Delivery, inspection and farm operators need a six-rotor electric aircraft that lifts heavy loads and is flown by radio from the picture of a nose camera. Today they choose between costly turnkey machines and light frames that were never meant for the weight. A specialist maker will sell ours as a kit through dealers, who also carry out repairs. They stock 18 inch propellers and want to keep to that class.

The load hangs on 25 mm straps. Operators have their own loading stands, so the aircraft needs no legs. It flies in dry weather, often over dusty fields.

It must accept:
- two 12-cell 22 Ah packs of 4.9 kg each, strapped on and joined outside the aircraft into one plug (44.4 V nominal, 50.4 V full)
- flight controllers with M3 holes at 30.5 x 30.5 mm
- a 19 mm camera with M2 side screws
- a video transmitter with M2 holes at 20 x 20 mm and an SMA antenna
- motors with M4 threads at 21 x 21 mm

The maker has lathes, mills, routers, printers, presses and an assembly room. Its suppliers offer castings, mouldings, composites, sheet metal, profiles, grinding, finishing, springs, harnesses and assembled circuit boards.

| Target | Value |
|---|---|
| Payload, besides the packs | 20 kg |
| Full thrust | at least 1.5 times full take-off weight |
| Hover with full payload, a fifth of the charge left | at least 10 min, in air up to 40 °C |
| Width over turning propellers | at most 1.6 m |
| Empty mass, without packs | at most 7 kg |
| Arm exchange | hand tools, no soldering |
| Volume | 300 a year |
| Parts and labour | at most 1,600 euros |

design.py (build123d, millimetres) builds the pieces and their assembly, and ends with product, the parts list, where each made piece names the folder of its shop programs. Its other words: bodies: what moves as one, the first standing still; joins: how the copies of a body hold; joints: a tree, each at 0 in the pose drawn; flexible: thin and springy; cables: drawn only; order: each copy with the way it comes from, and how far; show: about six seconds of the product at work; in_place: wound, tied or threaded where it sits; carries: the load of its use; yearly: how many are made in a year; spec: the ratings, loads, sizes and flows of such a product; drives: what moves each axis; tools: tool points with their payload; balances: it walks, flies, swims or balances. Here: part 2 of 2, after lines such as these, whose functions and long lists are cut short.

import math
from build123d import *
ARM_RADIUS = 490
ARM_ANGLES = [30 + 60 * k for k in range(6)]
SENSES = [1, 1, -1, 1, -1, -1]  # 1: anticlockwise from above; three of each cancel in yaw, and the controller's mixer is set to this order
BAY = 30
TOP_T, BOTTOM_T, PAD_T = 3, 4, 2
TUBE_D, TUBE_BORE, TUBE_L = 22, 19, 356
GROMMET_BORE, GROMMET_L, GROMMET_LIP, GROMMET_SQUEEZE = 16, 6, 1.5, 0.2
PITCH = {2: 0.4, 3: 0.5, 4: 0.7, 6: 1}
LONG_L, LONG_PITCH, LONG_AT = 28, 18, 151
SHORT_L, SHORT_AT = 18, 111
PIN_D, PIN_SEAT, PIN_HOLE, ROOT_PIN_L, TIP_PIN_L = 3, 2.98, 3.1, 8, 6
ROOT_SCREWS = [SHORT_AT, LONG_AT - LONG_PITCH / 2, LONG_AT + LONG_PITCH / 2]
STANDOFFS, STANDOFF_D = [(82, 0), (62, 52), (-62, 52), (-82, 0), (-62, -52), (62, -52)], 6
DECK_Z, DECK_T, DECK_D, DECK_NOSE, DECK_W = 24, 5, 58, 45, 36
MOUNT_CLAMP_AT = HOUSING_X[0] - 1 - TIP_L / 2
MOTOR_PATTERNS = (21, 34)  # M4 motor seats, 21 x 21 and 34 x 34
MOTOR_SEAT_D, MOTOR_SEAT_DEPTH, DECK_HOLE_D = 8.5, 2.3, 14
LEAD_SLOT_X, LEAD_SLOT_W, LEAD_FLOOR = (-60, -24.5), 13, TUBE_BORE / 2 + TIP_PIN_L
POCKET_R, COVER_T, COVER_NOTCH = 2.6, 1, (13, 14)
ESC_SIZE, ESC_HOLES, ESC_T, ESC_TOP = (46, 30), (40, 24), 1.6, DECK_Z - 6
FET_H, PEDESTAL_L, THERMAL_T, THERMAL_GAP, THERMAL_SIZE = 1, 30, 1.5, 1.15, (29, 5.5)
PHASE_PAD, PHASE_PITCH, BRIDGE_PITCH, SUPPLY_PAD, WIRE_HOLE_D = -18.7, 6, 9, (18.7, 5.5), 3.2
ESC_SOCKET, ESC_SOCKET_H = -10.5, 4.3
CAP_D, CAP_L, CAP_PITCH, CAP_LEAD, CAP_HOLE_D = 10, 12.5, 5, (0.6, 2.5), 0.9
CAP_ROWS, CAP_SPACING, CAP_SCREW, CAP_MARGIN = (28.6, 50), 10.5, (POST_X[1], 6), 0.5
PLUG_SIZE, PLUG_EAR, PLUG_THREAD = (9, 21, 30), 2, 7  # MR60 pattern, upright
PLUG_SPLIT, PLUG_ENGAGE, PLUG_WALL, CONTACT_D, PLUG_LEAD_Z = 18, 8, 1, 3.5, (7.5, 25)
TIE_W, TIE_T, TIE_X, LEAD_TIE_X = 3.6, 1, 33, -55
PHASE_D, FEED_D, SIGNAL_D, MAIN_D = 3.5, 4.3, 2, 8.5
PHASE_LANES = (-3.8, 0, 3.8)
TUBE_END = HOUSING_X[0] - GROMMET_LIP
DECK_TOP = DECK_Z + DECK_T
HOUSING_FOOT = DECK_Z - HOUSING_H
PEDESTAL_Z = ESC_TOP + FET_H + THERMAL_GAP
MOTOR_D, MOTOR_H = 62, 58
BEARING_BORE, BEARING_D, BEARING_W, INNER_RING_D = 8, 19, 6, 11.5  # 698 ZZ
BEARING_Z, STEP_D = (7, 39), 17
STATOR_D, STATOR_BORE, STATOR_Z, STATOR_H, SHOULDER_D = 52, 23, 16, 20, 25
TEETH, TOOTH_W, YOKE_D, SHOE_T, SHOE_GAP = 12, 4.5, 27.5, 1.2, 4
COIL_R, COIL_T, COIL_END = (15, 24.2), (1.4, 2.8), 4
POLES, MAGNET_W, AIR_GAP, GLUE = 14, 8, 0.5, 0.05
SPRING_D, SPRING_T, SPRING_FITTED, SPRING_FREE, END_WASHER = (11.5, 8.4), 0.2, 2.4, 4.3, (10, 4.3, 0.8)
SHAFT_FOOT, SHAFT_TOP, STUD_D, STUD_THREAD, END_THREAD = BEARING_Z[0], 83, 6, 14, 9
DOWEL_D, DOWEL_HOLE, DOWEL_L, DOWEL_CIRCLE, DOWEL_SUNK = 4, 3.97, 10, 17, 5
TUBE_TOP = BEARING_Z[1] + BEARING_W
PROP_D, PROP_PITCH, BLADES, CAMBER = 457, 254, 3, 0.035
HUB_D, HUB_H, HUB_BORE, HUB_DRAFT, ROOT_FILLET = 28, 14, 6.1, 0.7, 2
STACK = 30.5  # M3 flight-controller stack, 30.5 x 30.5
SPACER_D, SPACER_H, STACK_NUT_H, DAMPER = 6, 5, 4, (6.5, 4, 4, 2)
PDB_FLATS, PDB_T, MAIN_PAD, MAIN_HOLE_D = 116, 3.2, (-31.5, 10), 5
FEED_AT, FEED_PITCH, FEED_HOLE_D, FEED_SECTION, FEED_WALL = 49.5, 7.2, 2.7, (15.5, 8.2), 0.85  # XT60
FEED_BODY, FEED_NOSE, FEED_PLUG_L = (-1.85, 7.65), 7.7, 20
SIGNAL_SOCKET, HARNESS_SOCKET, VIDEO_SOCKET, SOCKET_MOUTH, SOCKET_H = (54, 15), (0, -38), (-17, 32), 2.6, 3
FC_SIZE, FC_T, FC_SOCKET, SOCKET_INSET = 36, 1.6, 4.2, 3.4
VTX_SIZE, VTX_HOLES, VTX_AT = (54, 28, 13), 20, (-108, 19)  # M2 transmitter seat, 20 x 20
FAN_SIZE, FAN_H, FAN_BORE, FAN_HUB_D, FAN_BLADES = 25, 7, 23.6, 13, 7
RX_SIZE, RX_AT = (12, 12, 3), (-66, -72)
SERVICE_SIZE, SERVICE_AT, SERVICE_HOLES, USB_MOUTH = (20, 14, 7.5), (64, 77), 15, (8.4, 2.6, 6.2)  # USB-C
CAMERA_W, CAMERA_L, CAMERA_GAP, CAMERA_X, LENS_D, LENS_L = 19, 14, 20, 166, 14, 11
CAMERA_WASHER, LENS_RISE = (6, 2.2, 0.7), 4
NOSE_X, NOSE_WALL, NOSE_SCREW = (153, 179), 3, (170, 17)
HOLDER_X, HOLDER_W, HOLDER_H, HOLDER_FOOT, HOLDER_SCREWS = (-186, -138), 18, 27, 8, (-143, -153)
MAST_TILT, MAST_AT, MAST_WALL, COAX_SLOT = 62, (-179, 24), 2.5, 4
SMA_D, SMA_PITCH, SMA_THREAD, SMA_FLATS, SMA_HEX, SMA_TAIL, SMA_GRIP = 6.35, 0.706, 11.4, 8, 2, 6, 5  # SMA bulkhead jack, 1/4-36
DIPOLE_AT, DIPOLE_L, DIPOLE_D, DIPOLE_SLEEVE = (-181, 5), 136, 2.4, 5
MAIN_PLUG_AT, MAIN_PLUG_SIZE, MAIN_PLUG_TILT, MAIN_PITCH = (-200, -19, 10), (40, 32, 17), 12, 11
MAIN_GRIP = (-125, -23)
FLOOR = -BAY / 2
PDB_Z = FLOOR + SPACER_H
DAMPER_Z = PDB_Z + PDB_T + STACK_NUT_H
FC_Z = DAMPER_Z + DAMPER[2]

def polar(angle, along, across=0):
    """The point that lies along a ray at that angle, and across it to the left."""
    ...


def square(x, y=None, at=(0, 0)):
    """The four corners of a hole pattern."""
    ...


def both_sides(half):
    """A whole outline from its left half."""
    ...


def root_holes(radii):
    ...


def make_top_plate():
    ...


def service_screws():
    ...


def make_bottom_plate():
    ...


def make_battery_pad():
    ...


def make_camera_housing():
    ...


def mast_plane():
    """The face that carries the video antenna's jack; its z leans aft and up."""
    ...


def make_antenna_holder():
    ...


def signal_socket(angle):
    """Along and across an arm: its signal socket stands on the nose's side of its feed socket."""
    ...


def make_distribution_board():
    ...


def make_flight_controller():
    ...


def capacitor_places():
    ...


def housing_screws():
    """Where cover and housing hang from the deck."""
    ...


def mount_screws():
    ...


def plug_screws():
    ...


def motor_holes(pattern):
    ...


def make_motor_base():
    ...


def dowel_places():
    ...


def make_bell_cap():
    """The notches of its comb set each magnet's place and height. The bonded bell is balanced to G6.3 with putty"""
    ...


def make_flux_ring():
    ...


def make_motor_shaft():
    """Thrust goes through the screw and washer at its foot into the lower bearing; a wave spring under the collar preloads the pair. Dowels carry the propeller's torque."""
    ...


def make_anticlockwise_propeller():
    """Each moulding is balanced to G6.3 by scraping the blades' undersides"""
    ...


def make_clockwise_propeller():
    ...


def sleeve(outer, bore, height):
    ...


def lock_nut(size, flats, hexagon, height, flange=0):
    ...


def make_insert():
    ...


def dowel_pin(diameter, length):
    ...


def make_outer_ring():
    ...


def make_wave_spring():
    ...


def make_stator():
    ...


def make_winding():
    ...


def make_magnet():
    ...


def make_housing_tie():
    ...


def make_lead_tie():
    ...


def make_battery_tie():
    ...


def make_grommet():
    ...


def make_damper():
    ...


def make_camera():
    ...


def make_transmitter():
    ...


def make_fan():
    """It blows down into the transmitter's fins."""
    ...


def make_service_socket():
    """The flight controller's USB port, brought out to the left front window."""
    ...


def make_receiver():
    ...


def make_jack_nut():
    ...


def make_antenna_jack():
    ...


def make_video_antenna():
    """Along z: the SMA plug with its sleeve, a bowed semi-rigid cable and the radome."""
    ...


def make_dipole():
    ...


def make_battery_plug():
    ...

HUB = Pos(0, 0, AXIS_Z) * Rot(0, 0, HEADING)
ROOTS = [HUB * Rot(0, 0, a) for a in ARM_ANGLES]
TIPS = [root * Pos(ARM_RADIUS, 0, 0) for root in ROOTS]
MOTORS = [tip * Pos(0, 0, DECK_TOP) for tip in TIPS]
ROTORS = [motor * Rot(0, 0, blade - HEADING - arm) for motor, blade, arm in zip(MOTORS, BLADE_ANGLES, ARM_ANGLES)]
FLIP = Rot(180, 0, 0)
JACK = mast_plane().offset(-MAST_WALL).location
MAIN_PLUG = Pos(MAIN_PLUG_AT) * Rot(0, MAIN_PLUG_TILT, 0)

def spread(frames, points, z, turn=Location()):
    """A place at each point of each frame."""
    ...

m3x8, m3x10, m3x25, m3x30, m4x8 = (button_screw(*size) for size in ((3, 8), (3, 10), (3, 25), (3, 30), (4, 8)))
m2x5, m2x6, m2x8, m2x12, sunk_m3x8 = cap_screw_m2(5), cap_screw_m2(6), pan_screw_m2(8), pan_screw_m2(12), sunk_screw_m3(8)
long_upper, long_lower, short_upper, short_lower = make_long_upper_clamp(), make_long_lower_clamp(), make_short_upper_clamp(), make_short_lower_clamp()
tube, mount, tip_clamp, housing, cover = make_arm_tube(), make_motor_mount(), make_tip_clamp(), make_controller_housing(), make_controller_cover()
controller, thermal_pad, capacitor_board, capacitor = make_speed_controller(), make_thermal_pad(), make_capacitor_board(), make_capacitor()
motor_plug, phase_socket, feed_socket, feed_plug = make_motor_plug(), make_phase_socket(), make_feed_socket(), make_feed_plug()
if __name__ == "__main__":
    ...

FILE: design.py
    dowel, root_pin, tip_pin = dowel_pin(DOWEL_D, DOWEL_L), dowel_pin(PIN_D, ROOT_PIN_L), dowel_pin(PIN_D, TIP_PIN_L)
    base, stator, winding, cap, ring, shaft = make_motor_base(), make_stator(), make_winding(), make_bell_cap(), make_flux_ring(), make_motor_shaft()
    outer_ring, inner_ring, magnet, wave_spring = make_outer_ring(), sleeve(INNER_RING_D, BEARING_BORE, BEARING_W), make_magnet(), make_wave_spring()
    end_washer, prop_nut, stack_nut = sleeve(*END_WASHER), lock_nut(STUD_D, 10, 6.5, 9, 14.2), lock_nut(3, 5.5, 2.4, STACK_NUT_H)
    anticlockwise, clockwise = make_anticlockwise_propeller(), make_clockwise_propeller()
    standoff, spacer, damper, insert = sleeve(STANDOFF_D, 3, BAY), sleeve(SPACER_D, 3.2, SPACER_H), make_damper(), make_insert()
    housing_tie, lead_tie, grommet, camera_washer = make_housing_tie(), make_lead_tie(), make_grommet(), sleeve(*CAMERA_WASHER)
    TOP, UNDER = BAY / 2 + TOP_T, FLOOR - BOTTOM_T
    assembly = Compound(children=[
        HUB * Pos(0, 0, UNDER) * make_bottom_plate(),  # Bottom plate-1
        HUB * Pos(0, 0, BAY / 2) * make_top_plate(),  # Top plate-1
        HUB * Pos(0, 0, TOP) * make_battery_pad(),  # Battery pad-1
        *[root * Pos(LONG_AT, 0, 0) * long_upper for root in ROOTS],  # Long upper clamp
        *[root * Pos(LONG_AT, 0, 0) * FLIP * long_lower for root in ROOTS],  # Long lower clamp
        *[root * Pos(SHORT_AT, 0, 0) * short_upper for root in ROOTS],  # Short upper clamp
        *[root * Pos(SHORT_AT, 0, 0) * FLIP * short_lower for root in ROOTS],  # Short lower clamp
        *[root * Pos(SHORT_AT, 0, -TUBE_BORE / 2) * FLIP * root_pin for root in ROOTS],  # Root pin
        *[place * m3x25 for place in spread([HUB], root_holes(ROOT_SCREWS), TOP)],  # Root screw
        *[place * m3x10 for place in spread([HUB], root_holes(ROOT_SCREWS[:2]) + STANDOFFS, UNDER, FLIP)],  # Bottom screw
        *[place * standoff for place in spread([HUB], STANDOFFS, FLOOR)],  # Standoff
        *[place * sunk_m3x8 for place in spread([HUB], STANDOFFS, TOP)],  # Standoff screw
        *[place * m3x30 for place in spread([HUB], square(STACK), UNDER, FLIP)],  # Stack screw
        *[place * spacer for place in spread([HUB], square(STACK), FLOOR)],  # Spacer
        HUB * Pos(0, 0, PDB_Z) * make_distribution_board(),  # Distribution board-1
        *[root * Pos(FEED_AT, 0, PDB_Z + PDB_T) * feed_socket for root in ROOTS],  # Feed socket
        *[root * Pos(FEED_AT, 0, PDB_Z + PDB_T) * feed_plug for root in ROOTS],  # Feed plug
        *[place * damper for place in spread([HUB], square(STACK), DAMPER_Z)],  # Damper
        HUB * Pos(0, 0, FC_Z) * make_flight_controller(),  # Flight controller-1
        *[place * stack_nut for z in (PDB_Z + PDB_T, FC_Z + FC_T + DAMPER[3]) for place in spread([HUB], square(STACK), z)],  # Stack nut
        HUB * Pos(*VTX_AT, FLOOR) * make_transmitter(),  # Video transmitter-1
        *[place * m2x8 for place in spread([HUB], square(VTX_HOLES, at=VTX_AT), UNDER, FLIP)],  # Transmitter screw
        HUB * Pos(*VTX_AT, FLOOR + VTX_SIZE[2]) * make_fan(),  # Transmitter fan-1
        *[place * m2x12 for place in spread([HUB], square(VTX_HOLES, at=VTX_AT), FLOOR + VTX_SIZE[2] + FAN_H)],  # Fan screw
        HUB * Pos(*SERVICE_AT, FLOOR) * make_service_socket(),  # Service socket-1
        *[place * m2x8 for place in spread([HUB], service_screws(), UNDER, FLIP)],  # Socket screw
        HUB * Pos(*RX_AT, FLOOR) * make_receiver(),  # Receiver-1
        HUB * make_camera_housing(),  # Camera housing-1
        HUB * Pos(CAMERA_X, 0, 0) * make_camera(),  # Camera-1
        *[HUB * Pos(CAMERA_X, side * CAMERA_W / 2, 0) * Rot(-90 * side, 0, 0) * camera_washer for side in (1, -1)],  # Camera washer
        *[HUB * Pos(CAMERA_X, side * (CAMERA_GAP / 2 + NOSE_WALL), 0) * Rot(-90 * side, 0, 0) * m2x6 for side in (1, -1)],  # Camera screw
        *[place * insert for place in spread([HUB], both_sides([NOSE_SCREW]), BAY / 2)],  # Insert
        *[place * m3x8 for place in spread([HUB], both_sides([NOSE_SCREW]), TOP)],  # Holder screw
        HUB * make_antenna_holder(),  # Antenna holder-1
        *[place * insert for place in spread([HUB], [(x, 0) for x in HOLDER_SCREWS], FLOOR, FLIP)],  # Insert
        *[place * m3x8 for place in spread([HUB], [(x, 0) for x in HOLDER_SCREWS], UNDER, FLIP)],  # Holder screw
        HUB * JACK * make_antenna_jack(),  # Antenna jack-1
        HUB * JACK * Pos(0, 0, MAST_WALL) * make_jack_nut(),  # Jack nut-1
        HUB * JACK * Pos(0, 0, SMA_THREAD - SMA_GRIP) * make_video_antenna(),  # Video antenna-1
        HUB * Pos(DIPOLE_AT[0], 0, FLOOR + DIPOLE_AT[1]) * make_dipole(),  # Receiver antenna-1
        HUB * MAIN_PLUG * make_battery_plug(),  # Battery plug-1
        HUB * Pos(*MAIN_GRIP, 0) * make_battery_tie(),  # Battery tie-1
        *[tip * Pos(TUBE_END, 0, 0) * tube for tip in TIPS],  # Arm tube
        *[tip * Pos(x, 0, 0) * Rot(0, turn, 0) * grommet for tip in TIPS for x, turn in ((TUBE_END - TUBE_L, 90), (TUBE_END, -90))],  # Tube grommet
        *[tip * mount for tip in TIPS],  # Motor mount
        *[tip * Pos(MOUNT_CLAMP_AT, 0, TUBE_BORE / 2) * tip_pin for tip in TIPS],  # Tip pin
        *[tip * Pos(MOUNT_CLAMP_AT, 0, 0) * FLIP * tip_clamp for tip in TIPS],  # Tip clamp
        *[place * m3x25 for place in spread(TIPS, mount_screws(), FLOOR, FLIP)],  # Mount screw
        *[tip * housing for tip in TIPS],  # Controller housing
        *[tip * Pos(MOUNT_CLAMP_AT, 0, DECK_TOP) * motor_plug for tip in TIPS],  # Motor plug
        *[tip * Pos(MOUNT_CLAMP_AT, 0, DECK_TOP) * phase_socket for tip in TIPS],  # Phase socket
        *[place * m3x8 for place in spread(TIPS, plug_screws(), DECK_TOP + PLUG_EAR)],  # Plug screw
        *[tip * Pos(0, k * BRIDGE_PITCH, PEDESTAL_Z) * thermal_pad for tip in TIPS for k in (-1, 0, 1)],  # Thermal pad
        *[tip * Pos(0, 0, ESC_TOP - ESC_T) * controller for tip in TIPS],  # Speed controller
        *[place * m2x6 for place in spread(TIPS, square(*ESC_HOLES), ESC_TOP - ESC_T, FLIP)],  # Board screw
        *[tip * Pos(0, 0, ESC_TOP) * capacitor_board for tip in TIPS],  # Capacitor board
        *[place * capacitor for place in spread(TIPS, capacitor_places(), ESC_TOP)],  # Capacitor
        *[place * m2x5 for place in spread(TIPS, both_sides([CAP_SCREW]), ESC_TOP, FLIP)],  # Capacitor screw
        *[tip * Pos(0, 0, HOUSING_FOOT - COVER_T) * cover for tip in TIPS],  # Controller cover
        *[place * m3x25 for place in spread(TIPS, housing_screws(), HOUSING_FOOT - COVER_T, FLIP)],  # Housing screw
        *[tip * Pos(TIE_X, 0, 0) * housing_tie for tip in TIPS],  # Housing tie
        *[tip * Pos(LEAD_TIE_X, 0, 0) * lead_tie for tip in TIPS],  # Lead tie
        *[motor * base for motor in MOTORS],  # Motor base
        *[place * m4x8 for place in spread(TIPS, motor_holes(MOTOR_PATTERNS[0]), DECK_Z + MOTOR_SEAT_DEPTH, FLIP)],  # Motor screw
        *[motor * stator for motor in MOTORS],  # Stator
        *[motor * winding for motor in MOTORS],  # Winding
        *[motor * Pos(0, 0, z) * outer_ring for motor in MOTORS for z in BEARING_Z],  # Bearing outer ring
        *[rotor * Pos(0, 0, z) * inner_ring for rotor in ROTORS for z in BEARING_Z],  # Bearing inner ring
        *[rotor * shaft for rotor in ROTORS],  # Motor shaft
        *[rotor * cap for rotor in ROTORS],  # Bell cap
        *[rotor * ring for rotor in ROTORS],  # Flux ring
        *[rotor * Rot(0, 0, 360 / POLES * k) * magnet for rotor in ROTORS for k in range(POLES)],  # Magnet
        *[place * dowel for place in spread(ROTORS, dowel_places(), MOTOR_H - DOWEL_SUNK)],  # Drive dowel
        *[rotor * Pos(0, 0, TUBE_TOP) * wave_spring for rotor in ROTORS],  # Wave spring
        *[rotor * Pos(0, 0, SHAFT_FOOT) * FLIP * end_washer for rotor in ROTORS],  # End washer
        *[rotor * Pos(0, 0, SHAFT_FOOT - END_WASHER[2]) * FLIP * m4x8 for rotor in ROTORS],  # End screw
        *[rotor * Pos(0, 0, MOTOR_H) * anticlockwise for rotor, sense in zip(ROTORS, SENSES) if sense > 0],  # Anticlockwise propeller
        *[rotor * Pos(0, 0, MOTOR_H) * clockwise for rotor, sense in zip(ROTORS, SENSES) if sense < 0],  # Clockwise propeller
        *[rotor * Pos(0, 0, MOTOR_H + HUB_H) * prop_nut for rotor in ROTORS],  # Propeller nut
    ])


# ---------------------------------------------------------------- Product
ARMS, CAPACITORS = range(len(ARM_ANGLES)), len(capacitor_places())
KT, RATED_A, PEAK_A, KV, VOLTS = 0.0415, 54, 77, 230, 44.4


def share(piece, arm, count=1):
    """The copies of a piece that belong to one arm."""
    return [f"{piece}-{arm * count + k + 1}" for k in range(count)]


def one(piece, arm):
    return f"{piece}-{arm + 1}"


def every(piece, count):
    return share(piece, 0, count)


def point(frame, *at):
    return [round(v, 2) for v in (frame * Pos(*at)).position]


def way(frame, *along):
    return [round(v, 4) for v in ((frame * Pos(*along)).position - frame.position).normalized()]


def propeller_of(arm):
    hand = "Anticlockwise" if SENSES[arm] > 0 else "Clockwise"
    return f"{hand} propeller-{SENSES[:arm + 1].count(SENSES[arm])}"


def put(copies, source=(0, 0, 1), travel=40):
    return {"put": [copies] if isinstance(copies, str) else copies, "from": list(source), "travel": travel}


BELOW = (0, 0, -1)


def arm_joins(k):
    base, shaft, cap, ring, tube = (one(piece, k) for piece in ("Motor base", "Motor shaft", "Bell cap", "Flux ring", "Arm tube"))
    clamps = [one(piece, k) for piece in ("Long upper clamp", "Long lower clamp", "Short upper clamp", "Short lower clamp", "Motor mount", "Tip clamp")]
    return [*[[half, tube, "clamp"] for half in clamps],
            *[[grommet, tube, "press"] for grommet in share("Tube grommet", k, 2)],
            [one("Stator", k), base, "glue"], [ring, cap, "glue"], [shaft, cap, "press"],
            *[[outer, base, "glue"] for outer in share("Bearing outer ring", k, 2)],  # retaining compound: a press fit in aluminium would come loose when hot
            *[[magnet, ring, "glue"] for magnet in share("Magnet", k, POLES)],
            *[[dowel, cap, "press"] for dowel in share("Drive dowel", k, BLADES)],
            [one("Root pin", k), one("Short lower clamp", k), "press"], [one("Tip pin", k), one("Motor mount", k), "press"],
            [one("Feed socket", k), "Distribution board-1", "solder"],
            *[[part, one("Capacitor board", k), "solder"] for part in (one("Speed controller", k), *share("Capacitor", k, CAPACITORS))],
            *[[pad, one("Controller housing", k), "glue"] for pad in share("Thermal pad", k, 3)],  # it clings by its own tack, and the transistors squeeze it by a quarter
            [one("Housing tie", k), one("Controller housing", k), "tie"], [one("Lead tie", k), tube, "tie"]]


def arm_steps(k):
    outer, inner = share("Bearing outer ring", k, 2), share("Bearing inner ring", k, 2)
    stator = [{"put": [one("Motor base", k)]}, put([outer[0], inner[0]], BELOW, 20), put([outer[1], inner[1]], travel=12), put([one("Stator", k), one("Winding", k)])]
    bell = [{"put": [one("Bell cap", k)]}, put(one("Motor shaft", k), BELOW, 50), put(share("Drive dowel", k, BLADES), travel=35), put(one("Flux ring", k), BELOW), put(share("Magnet", k, POLES), BELOW), put(one("Wave spring", k), BELOW, 45)]
    grommets = share("Tube grommet", k, 2)
    tube = [{"put": [one("Arm tube", k)]}, put(grommets[0], way(ROOTS[k], *IN), 15), put(grommets[1], way(ROOTS[k], *OUT), 15)]
    boards = [{"put": [one("Capacitor board", k)]}, put(share("Capacitor", k, CAPACITORS), BELOW, 20), put(one("Speed controller", k), BELOW, 20)]
    controller = [{"put": [one("Controller housing", k)]}, *[put(copies, BELOW) for copies in (share("Thermal pad", k, 3), f"@boards {k + 1}", share("Board screw", k, 4) + share("Capacitor screw", k, 2))]]
    mount = [{"put": [one("Motor mount", k)]}, put(one("Tip pin", k), travel=25)]
    root_clamp = [{"put": [one("Short lower clamp", k)]}, put(one("Root pin", k), BELOW, 15)]
    arm = [*stator, put(f"@bell {k + 1}", travel=50), put(one("End washer", k), BELOW, 12), put(one("End screw", k), BELOW, 20),
           put(f"@mount {k + 1}", BELOW), put(share("Motor screw", k, 4), BELOW, 25), put(one("Motor plug", k), travel=85), put(share("Plug screw", k, 2), travel=85),
           put(f"@controller {k + 1}", BELOW), put(one("Controller cover", k), BELOW, 15), put(share("Housing screw", k, 4), BELOW), put(one("Phase socket", k), travel=85),
           put(f"@tube {k + 1}", BELOW), put(one("Tip clamp", k), BELOW, 25), put(share("Mount screw", k, 4), BELOW),
           {"put": [one("Housing tie", k), one("Lead tie", k)], "in_place": "tied"}]
    groups = {"bell": bell, "tube": tube, "boards": boards, "controller": controller, "mount": mount, "arm": arm, "root clamp": root_clamp}
    return [{"group": f"{name} {k + 1}", "steps": steps} for name, steps in groups.items()]


def cable(d, finish, frame, *stations):
    """A cable through (point, direction) stations of one frame."""
    return {"d": d, "finish": finish, "through": [["frame", point(frame, *at), way(frame, *along)] for at, along in stations]}


OUT, IN, LEFT, RIGHT = (1, 0, 0), (-1, 0, 0), (0, 1, 0), (0, -1, 0)
RED, BLACK, WHITE = "#c0281e plastic", "#161616 plastic", "#e6e6e6 plastic"
PDB_TOP, ESC_UNDER, TUBE_ROOT = PDB_Z + PDB_T, ESC_TOP - ESC_T, ARM_RADIUS + TUBE_END - TUBE_L


def arm_cables(k):
    root, tip, cables = ROOTS[k], TIPS[k], []
    plug_end, middle = FEED_AT + FEED_BODY[1] + FEED_PLUG_L, TUBE_ROOT + TUBE_L / 2
    for side, colour in ((1, RED), (-1, BLACK)):
        lane, pad = side * (FEED_D / 2 + 0.3), side * SUPPLY_PAD[1]
        cables.append(cable(FEED_D, colour, root, ((plug_end, side * FEED_PITCH / 2, PDB_TOP + FEED_SECTION[1] / 2), OUT), ((TUBE_ROOT - 4, lane, -3), OUT), ((middle, lane, -6), OUT), ((ARM_RADIUS + TUBE_END - 4, lane, 2.5), OUT),
                            ((ARM_RADIUS - 18, side * 3.8, HOUSING_FOOT + 2.8), (1, side * 0.1, 0.2)), ((ARM_RADIUS, pad, HOUSING_FOOT + 5), (1, 0, 0.1)), ((ARM_RADIUS + SUPPLY_PAD[0], pad, ESC_UNDER - FEED_D / 2), (1, 0, 0.45))))
    along, across = signal_socket(ARM_ANGLES[k])
    mouth, turn = ESC_UNDER - ESC_SOCKET_H, 3.2 * SIGNAL_D
    cables.append(cable(SIGNAL_D, WHITE, root, ((along + SOCKET_MOUTH, across, PDB_TOP + SOCKET_H / 2), OUT), ((plug_end, across * 0.7, -1), (1, -across / 40, 0.2)), ((TUBE_ROOT - 2, 0, 2), OUT), ((ARM_RADIUS + TUBE_END - 2, 0, 6.2), OUT),
                        ((ARM_RADIUS + ESC_SOCKET - turn, 0, mouth - turn), OUT), ((ARM_RADIUS + ESC_SOCKET, 0, mouth), (0, 0, 1))))
    lie, loop, plug_half = LEAD_FLOOR + PHASE_D / 2, 12, PLUG_SIZE[0] / 2
    for lane, colour, pad in zip(PHASE_LANES, (RED, WHITE, BLACK), (-PHASE_PITCH, 0, PHASE_PITCH)):
        cables.append(cable(PHASE_D, colour, tip, ((PHASE_PAD, pad * 0.8, ESC_TOP + PHASE_D / 2), (-1, 0, 0.05)), ((LEAD_TIE_X, lane, lie), IN),
                            ((LEAD_TIE_X - loop, lane, lie + loop), (0, 0, 1)), ((MOUNT_CLAMP_AT - plug_half, pad, DECK_TOP + PLUG_LEAD_Z[1]), OUT)))
        cables.append(cable(PHASE_D, BLACK, tip, ((MOUNT_CLAMP_AT + plug_half, pad, DECK_TOP + PLUG_LEAD_Z[0]), OUT), ((-COIL_R[0] - 3, lane, DECK_TOP + STATOR_Z - COIL_END - 1 - PHASE_D / 2), OUT)))
    return cables


def hub_cables():
    cables, lie = [], PDB_TOP + MAIN_D / 2
    for side, colour in ((1, BLACK), (-1, RED)):
        end = (MAIN_PLUG * Pos(0, side * MAIN_PITCH / 2, 0)).position
        cables.append(cable(MAIN_D, colour, HUB, ((MAIN_PAD[0], side * MAIN_PAD[1], lie), (-1, -0.2 - 0.15 * side, 0.05)), ((-66, side * 6 - 11.5, lie + 0.3), (-1, -0.4 - 0.05 * side, -0.05)),
                            ((MAIN_GRIP[0], MAIN_GRIP[1] + side * MAIN_D / 2, FLOOR + MAIN_D / 2), IN), (tuple(end), polar(180 - MAIN_PLUG_TILT, 1)[:1] + (0, polar(MAIN_PLUG_TILT, 1)[1]))))
    edge, level, vtx_front, vtx_rear = FC_SIZE / 2, FC_Z + FC_T + SOCKET_H / 2, VTX_AT[0] + VTX_SIZE[0] / 2, VTX_AT[0] - VTX_SIZE[0] / 2
    socket = (JACK * Pos(0, 0, -SMA_HEX - SMA_TAIL)).position
    inward, fan_lead, fan_level = tuple(-mast_plane().z_dir), VTX_AT[1] + 10.5, FLOOR + VTX_SIZE[2] + 2
    return cables + [
        cable(2.3, BLACK, HUB, ((0, -edge, level), RIGHT), ((0, HARNESS_SOCKET[1] + SOCKET_MOUTH, PDB_TOP + SOCKET_H / 2), RIGHT)),
        cable(2, BLACK, HUB, ((edge, 0, level), OUT), ((82, 9, 0), OUT), ((CAMERA_X - CAMERA_L / 2, 0, 0), OUT)),
        cable(2, BLACK, HUB, ((-edge, FC_SOCKET, level), IN), ((-48, 11, 6), (-1, 0.2, -0.1)), ((vtx_front, VTX_AT[1] - 4, FLOOR + 6), IN)),
        cable(2, RED, HUB, ((VIDEO_SOCKET[0] - SOCKET_MOUTH, VIDEO_SOCKET[1], PDB_TOP + SOCKET_H / 2), IN), ((-35, 31, 3), (-1, -0.2, 0)), ((-61, 24, 3), (-1, -0.15, 0)), ((vtx_front, VTX_AT[1] + 4, FLOOR + 6), IN)),
        cable(1.2, RED, HUB, ((vtx_front, fan_lead, fan_level - 8), OUT), ((vtx_front + 4, fan_lead, fan_level - 4), (0, 0, 1)), ((vtx_front, fan_lead, fan_level), IN), ((VTX_AT[0] + FAN_SIZE / 2, fan_lead, fan_level), IN)),
        cable(3.5, BLACK, HUB, ((0, edge, level), LEFT), ((0, edge + 20, level), LEFT), ((18, 60, level), (1, 0.5, -0.1)), ((SERVICE_AT[0] - SERVICE_SIZE[0] / 2, SERVICE_AT[1] - 3.5, FLOOR + SERVICE_SIZE[2] / 2), OUT)),
        *[cable(0.9, colour, HUB, ((-edge, core - FC_SOCKET, level), IN), ((-34 - core, -22, 6), RIGHT), ((-40 - core, -54, 3), (0, -1, -0.3)), ((RX_AT[0] + RX_SIZE[0] / 2, RX_AT[1] + core, FLOOR + 1.5), IN))
          for core, colour in ((1.5, RED), (0.5, BLACK), (-0.5, WHITE), (-1.5, WHITE))],
        cable(1.2, BLACK, HUB, ((RX_AT[0] - RX_SIZE[0] / 2, RX_AT[1], FLOOR + 1.5), IN), ((RX_AT[0] - RX_SIZE[0] / 2 - 4.5, RX_AT[1] + 4.5, FLOOR + 1.5), LEFT),
              ((-79, -46, FLOOR + 1.5), (-0.3, 1, 0)), ((-97, -33, FLOOR + 1.5), IN), ((-130, -36, FLOOR + 1.5), IN), ((DIPOLE_AT[0] + DIPOLE_SLEEVE / 2, -11, FLOOR + DIPOLE_AT[1]), IN)),
        cable(1.8, BLACK, HUB, (tuple(socket), inward), ((-167, 0, FLOOR + HOLDER_FOOT + 1.5), OUT), ((-161, 0, FLOOR + HOLDER_FOOT + 1.5), OUT),
              ((-148, 9, FLOOR + HOLDER_FOOT + 1.5), (1, 1, 0)), ((vtx_rear, VTX_AT[1] - 4, FLOOR + 7), OUT))]


def made(folder, material, finish):
    return {"folder": folder, "material": material, "finish": finish}


def bought(name, finish, material, grams, *threads):
    piece = {"bought": name, "finish": finish, "material": material, "grams": grams}
    return {**piece, "threads": list(threads)} if threads else piece


def thread(size, start, end, male=False):
    return {"male": male, "d": size, "pitch": PITCH[size], "from": list(start), "to": list(end)}


def sma(start, end, male=False):
    return {"male": male, "d": SMA_D, "pitch": SMA_PITCH, "from": [0, 0, start], "to": [0, 0, end]}


def screw(name):
    """Screws that go into metal threads are set with threadlocker; the tube clamps' screws take 0.8 N m."""
    return {"bought": name, "finish": "stainless steel"}


LAMINATE, PLATE_STOCK = "phenolic laminate", "woven carbon and epoxy plate"
CARBON, ANODISED, ALLOY, EXTRUDED = "#232325 plastic", "#151517 anodised aluminium", "aluminium 6061-T6", "aluminium 6063-T6"
WOUND = f"wound brushless stator {STATOR_D} x {STATOR_H}, {TEETH} teeth, 40 milliohm, {KV} rpm/V, 50 V {PEAK_A} A"

product = {
    "name": "18 inch heavy-lift FPV hexacopter",
    "yearly": 300,
    "balances": True,
    "pieces": {
        "Top plate": made("top_plate", LAMINATE, CARBON),
        "Bottom plate": made("bottom_plate", LAMINATE, CARBON),
        "Battery pad": made("battery_pad", "rubber EPDM", "#353537 rubber"),
        "Long upper clamp": made("long_upper_clamp", EXTRUDED, ANODISED),
        "Long lower clamp": made("long_lower_clamp", EXTRUDED, ANODISED),
        "Short upper clamp": made("short_upper_clamp", EXTRUDED, ANODISED),
        "Short lower clamp": made("short_lower_clamp", EXTRUDED, ANODISED),
        "Tip clamp": made("tip_clamp", EXTRUDED, ANODISED),
        "Camera housing": made("camera_housing", "ASA", "black plastic"),
        "Antenna holder": made("antenna_holder", "ASA", "black plastic"),
        "Distribution board": made("distribution_board", "FR4", "black plastic"),
        "Flight controller": made("flight_controller", "FR4", "black plastic"),
        "Speed controller": made("speed_controller", "FR4", "black plastic"),
        "Capacitor board": made("capacitor_board", "FR4", "black plastic"),
        "Motor mount": made("motor_mount", ALLOY, ANODISED),
        "Controller housing": made("controller_housing", ALLOY, "#5e5a68 anodised aluminium"),
        "Controller cover": made("controller_cover", "aluminium 5052-H32", "#5e5a68 anodised aluminium"),
        "Motor base": made("motor_base", ALLOY, ANODISED),
        "Bell cap": made("bell_cap", ALLOY, "#1c5a9c anodised aluminium"),
        "Flux ring": made("flux_ring", "mild steel S235", "#34383a paint"),
        "Motor shaft": {**made("motor_shaft", "stainless steel 420", "stainless steel"), "threads": [thread(STUD_D, (0, 0, SHAFT_TOP), (0, 0, SHAFT_TOP - STUD_THREAD), True)]},
        "Anticlockwise propeller": made("anticlockwise_propeller", "PA6-GF30", "#131313 plastic"),
        "Clockwise propeller": made("clockwise_propeller", "PA6-GF30", "#131313 plastic"),
        "Arm tube": bought(f"roll-wrapped carbon fibre tube {TUBE_D} x {TUBE_BORE} x {TUBE_L}, cut and drilled to order", "#19191a plastic", "carbon fibre", 53),
        "Stator": bought(WOUND, "#55595c paint", "electrical steel M270-35A", 132),
        "Winding": bought(WOUND, "copper", "copper", 60),
        "Magnet": bought("neodymium arc magnet N48SH 20 x 8 x 2.5", "nickel", "neodymium", 3),
        "Bearing outer ring": {"bought": "BEARING 698"},
        "Bearing inner ring": {"bought": "BEARING 698"},
        "Wave spring": bought(f"crest-to-crest wave spring {SPRING_D[0]} x {SPRING_D[1]} FREE {SPRING_FREE}, 40 N at {SPRING_FITTED}", "stainless steel", "stainless spring steel 301", 0.4),
        **{name: {"bought": f"ISO2338 {size}x{length}"} for name, size, length in (("Drive dowel", DOWEL_D, DOWEL_L), ("Root pin", PIN_D, ROOT_PIN_L), ("Tip pin", PIN_D, TIP_PIN_L))},
        "End washer": bought("plain washer 4.3 x 10 x 0.8", "stainless steel", "stainless steel 304", 0.4),
        "Propeller nut": bought("flanged nylon-insert lock nut DIN 6926 M6", "stainless steel", "stainless steel 304", 4, thread(STUD_D, (0, 0, 0), (0, 0, 7))),
        "Thermal pad": bought(f"ceramic-filled thermal gap pad, 8 W/m K, strip {THERMAL_SIZE[0]} x {THERMAL_SIZE[1]} x {THERMAL_T}", "#8fa3b8 rubber", "silicone", 0.8),
        "Capacitor": bought(f"hybrid polymer capacitor 120 uF 63 V, 4.6 A ripple, {CAP_D} x {CAP_L}", "aluminium", "aluminium", 1.5),
        "Motor plug": bought("keyed three-pole flange plug, MR60 pattern, side entry, 3.5 mm contacts, 60 A, 90 A peak", "black plastic", "PA6", 6),
        "Phase socket": bought("keyed three-pole cable socket, MR60 pattern, side entry, 3.5 mm contacts, 60 A, 90 A peak", "black plastic", "PA6", 6),
        "Feed socket": bought("keyed board socket XT60PW-F, 60 A, 120 A peak", "black plastic", "PA6", 3.6),
        "Feed plug": bought("keyed cable plug XT60H-M, 60 A, 120 A peak", "black plastic", "PA6", 3.6),
        "Battery plug": bought("anti-spark battery plug, 12 mm contacts, 250 A, 500 A peak", "black plastic", "PA6", 45),
        "Housing tie": {**bought("cable tie 3.6 x 200", "black plastic", "PA6", 0.7), "flexible": True},
        "Lead tie": {**bought("cable tie 3.6 x 200", "black plastic", "PA6", 0.7), "flexible": True},
        "Battery tie": {**bought("cable tie 3.6 x 200", "black plastic", "PA6", 0.7), "flexible": True},
        "Tube grommet": bought(f"rubber edge grommet {TUBE_BORE} x {GROMMET_BORE}", "black rubber", "rubber EPDM", 0.8),
        "Camera": bought("analogue FPV camera 19 mm, 1500 TVL, 2.1 mm lens, 5 to 30 V 0.6 W", "black plastic", "ABS", 9, *[thread(2, (0, side * CAMERA_W / 2, 0), (0, side * (CAMERA_W / 2 - 4), 0)) for side in (1, -1)]),
        "Video transmitter": bought("5.8 GHz video transmitter, 3 W output, 24 V", ANODISED, "aluminium", 32.5, *[thread(2, (x, y, 0), (x, y, VTX_SIZE[2])) for x, y in square(VTX_HOLES)]),
        "Transmitter fan": bought(f"fan {FAN_SIZE} x {FAN_SIZE} x {FAN_H}, 5 V 0.6 W", "black plastic", "PBT-GF30", 5),
        "Service socket": bought("USB-C panel socket on a 100 mm extension lead", "black plastic", "PVC", 5, *[thread(2, (x, 0, 0), (x, 0, SERVICE_SIZE[2])) for x in (SERVICE_HOLES / 2, -SERVICE_HOLES / 2)]),
        "Receiver": bought("915 MHz radio receiver, 5 V 0.5 W", "black plastic", "FR4", 0.6),
        "Camera washer": bought("silicone washer 2.2 x 6 x 0.7", "black rubber", "silicone", 0.02),
        "Video antenna": bought("5.8 GHz circular antenna, SMA", "black plastic", "PC-ABS", 12, sma(0, SMA_GRIP)),
        "Antenna jack": bought("SMA bulkhead jack on an MMCX pigtail", "brass", "brass", 3, sma(0, SMA_THREAD, True)),
        "Jack nut": bought("SMA panel nut 1/4-36", "brass", "brass", 0.4, sma(0, SMA_HEX)),

        "Receiver antenna": bought("915 MHz T antenna", "black plastic", "TPU", 3.5),
        "Standoff": bought(f"round aluminium standoff M3 x {BAY}", ANODISED, "aluminium", 1.7, thread(3, (0, 0, 0), (0, 0, BAY))),
        "Spacer": bought(f"nylon spacer {SPACER_D} x 3.2 x {SPACER_H}", "black plastic", "PA6", 0.1),
        "Damper": bought("silicone damping grommet M3", "#d0622a rubber", "silicone", 0.15),
        "Insert": {"bought": "INSERT M3x5"},
        "Stack nut": {"bought": "ISO10511 M3"},
        **{name: screw("ISO7380 M3x25") for name in ("Root screw", "Mount screw", "Housing screw")},
        "Stack screw": screw("ISO7380 M3x30"),
        "Bottom screw": screw("ISO7380 M3x10"),
        **{name: screw("ISO7380 M4x8") for name in ("Motor screw", "End screw")},
        **{name: screw("ISO4762 M2x6") for name in ("Board screw", "Camera screw")},
        **{name: screw("ISO7380 M3x8") for name in ("Holder screw", "Plug screw")},
        "Standoff screw": screw("ISO10642 M3x8"),
        **{name: screw("ISO7045 M2x8") for name in ("Transmitter screw", "Socket screw")},
        "Fan screw": screw("ISO7045 M2x12"),
        "Capacitor screw": screw("ISO4762 M2x5"),
    },
    "bodies": {"frame": ["Bottom plate-1"], **{f"rotor {k + 1}": [*[one(piece, k) for piece in ("Motor shaft", "Bell cap", "Flux ring", "Wave spring", "End washer", "End screw", "Propeller nut")], propeller_of(k),
                                                                   *share("Bearing inner ring", k, 2), *share("Magnet", k, POLES), *share("Drive dowel", k, BLADES)] for k in ARMS}},
    "joins": [*[join for k in ARMS for join in arm_joins(k)], ["Battery pad-1", "Top plate-1", "glue"], ["Receiver-1", "Bottom plate-1", "glue"], ["Battery tie-1", "Bottom plate-1", "tie"],
              ["Receiver antenna-1", "Antenna holder-1", "glue"],  # hot-melt; the pad is self-adhesive, and the receiver lies on insulating foam tape
              *[[insert, holder, "press"] for insert, holder in zip(every("Insert", 4), ["Camera housing-1"] * 2 + ["Antenna holder-1"] * 2)]],  # knurled and set with heat
    "joints": [{"name": f"motor {k + 1}", "type": "hinge", "on": "frame", "moves": f"rotor {k + 1}", "at": point(MOTORS[k], 0, 0, TUBE_TOP), "axis": [0, 0, 1]} for k in ARMS],
    "drives": [{"joint": f"motor {k + 1}", "by": [one("Stator", k), share("Magnet", k, POLES)[0]], "rated": round(KT * RATED_A, 1), "peak": 3.1, "speed": round(KV * VOLTS * 6)} for k in ARMS],
    "tools": [{"on": "Bottom plate-1", "at": point(HUB, 0, 0, FLOOR - BOTTOM_T), "payload_kg": 20}],
    "carries": [{"on": ["Battery pad-1"], "newtons": 96}],
    # Pack, 44.4 V (50.4 V full), 165 A in hover with the full payload, 204 A when nearly empty at 36 V, 462 A for a moment: plug, two 6 AWG leads, distribution board.
    # The leads and the six feed sockets are soldered on the bench, with the board preheated; nothing is soldered in the airframe.
    # The motors' path has no fuse, as is usual in flight: each controller limits its own current.
    # A 2 A fuse and a suppressor guard all the rest: it clamps at 87 V, and every converter behind it stands 100 V.
    # Each motor, 77 A peak: feed socket and plug, a 12 AWG pair through the tube, the 120 A controller; three phase leads through socket and plug to the winding.
    # The pair is soldered to the controller first and gets its plug after it is threaded through the tube.
    # Each controller's ripple, 20 A in loaded hover and 27 A at the rated current: six polymer capacitors of 4.6 A each, and eight ceramic ones between the transistors.
    # Each controller's throttle, signal ground and current signal: the white lead in its tube, from a socket on the distribution board.
    # 24 V 0.7 A, from the distribution board's converter: the red lead to the video transmitter, which gives its fan 5 V; its coaxial lead goes to the antenna.
    # Pack voltage, six throttles and the summed current: one harness between distribution board and flight controller.
    # 9 V and 5 V, from the flight controller: camera (with its video) and receiver (with its serial line); video with flight data goes on to the transmitter.
    # 3.3 V, on the flight controller: processor, gyroscope and barometer. USB reaches it from the service socket, and a pin through the middle strap slot presses its boot button.
    # A suppressor array guards the USB lines. The camera's lead alone has five pins, so no other lead meets its 9 V; the three-pin leads carry signals and ground only.
    # There are no brakes or encoders; arming switch, failsafe and plug stop the motors.
    "cables": [*hub_cables(), *[lead for k in ARMS for lead in arm_cables(k)]],
    "order": [
        *[group for k in ARMS for group in arm_steps(k)],
        {"group": "tail", "steps": [{"put": ["Antenna holder-1"]}, put(every("Insert", 4)[2:], BELOW, 10), put("Receiver antenna-1", way(HUB, *LEFT), 90),
                                    put("Antenna jack-1", way(HUB, *-mast_plane().z_dir), 45), put("Jack nut-1", way(HUB, *mast_plane().z_dir), 15)]},
        {"group": "camera", "steps": [{"put": ["Camera-1"]}, put("Camera washer-1", way(HUB, *LEFT), 10), put("Camera washer-2", way(HUB, *RIGHT), 10)]},
        {"group": "nose", "steps": [{"put": ["Camera housing-1"]}, put(every("Insert", 2), travel=10), put("@camera", way(HUB, *IN)), put("Camera screw-1", way(HUB, *LEFT), 20), put("Camera screw-2", way(HUB, *RIGHT), 20)]},
        {"group": "top", "steps": [{"put": ["Top plate-1"]}, put("@nose", BELOW), put(every("Holder screw", 2), travel=15),
                                   put(every("Standoff", 6), BELOW), put(every("Standoff screw", 6), travel=15), put("Battery pad-1")]},  # the pad stays on: the standoffs are undone from below
        {"group": "distribution", "steps": [{"put": ["Distribution board-1"]}, put(every("Feed socket", 6), travel=15)]},
        {"group": "transmitter", "steps": [{"put": ["Video transmitter-1"]}, put("Transmitter fan-1", travel=15), put(every("Fan screw", 4), travel=20)]},
        {"put": ["Bottom plate-1"]},
        put(every("Long lower clamp", 6) + [f"@root clamp {k + 1}" for k in ARMS]),
        put(every("Bottom screw", 24) + every("Stack screw", 4), BELOW),
        put(every("Spacer", 4)), put("@distribution"), put(every("Stack nut", 4)),
        {"group": "flight controller", "steps": [{"put": ["Flight controller-1"]}, put(every("Damper", 4), BELOW, 10)]},
        put("@flight controller"), put(every("Stack nut", 8)[4:]),
        put(["@transmitter", "Receiver-1", "Service socket-1"]), put("@tail"), put(every("Transmitter screw", 4) + every("Socket screw", 2) + every("Holder screw", 4)[2:], BELOW, 15),
        put("Battery plug-1", way(HUB, *IN)), {"put": ["Battery tie-1"], "in_place": "tied"},
        put([f"@arm {k + 1}" for k in ARMS]), *[{"put": [one("Feed plug", k)], "path": [[9 * v for v in way(ROOTS[k], *OUT)], [0, 0, 40]]} for k in ARMS],
        put(every("Long upper clamp", 6) + every("Short upper clamp", 6)),
        put("@top", travel=60), put(every("Root screw", 36)), put(every("Bottom screw", 30)[24:], BELOW),
        put("Video antenna-1", way(HUB, *mast_plane().z_dir), 15),
        put([propeller_of(k) for k in ARMS]), put(every("Propeller nut", 6), travel=20),
    ],
    "show": [{"move": {f"motor {k + 1}": SENSES[k] * turns * 360 for k in ARMS}, "seconds": seconds, "steady": True} for turns, seconds in ((1, 2), (4, 2), (10, 2))],
    "spec": {"grams": 5200, "volts": VOLTS,
             # A rotor's peak thrust, and the 20 kg payload at the 1.7 g that six of them give
             "loads": [{"on": "Bell cap-1", "newtons": 100, "way": [0, 0, 1], "at": point(MOTORS[0], 0, 0, MOTOR_H)}, {"on": "Bottom plate-1", "newtons": 340, "way": [0, 0, -1]}]},
}
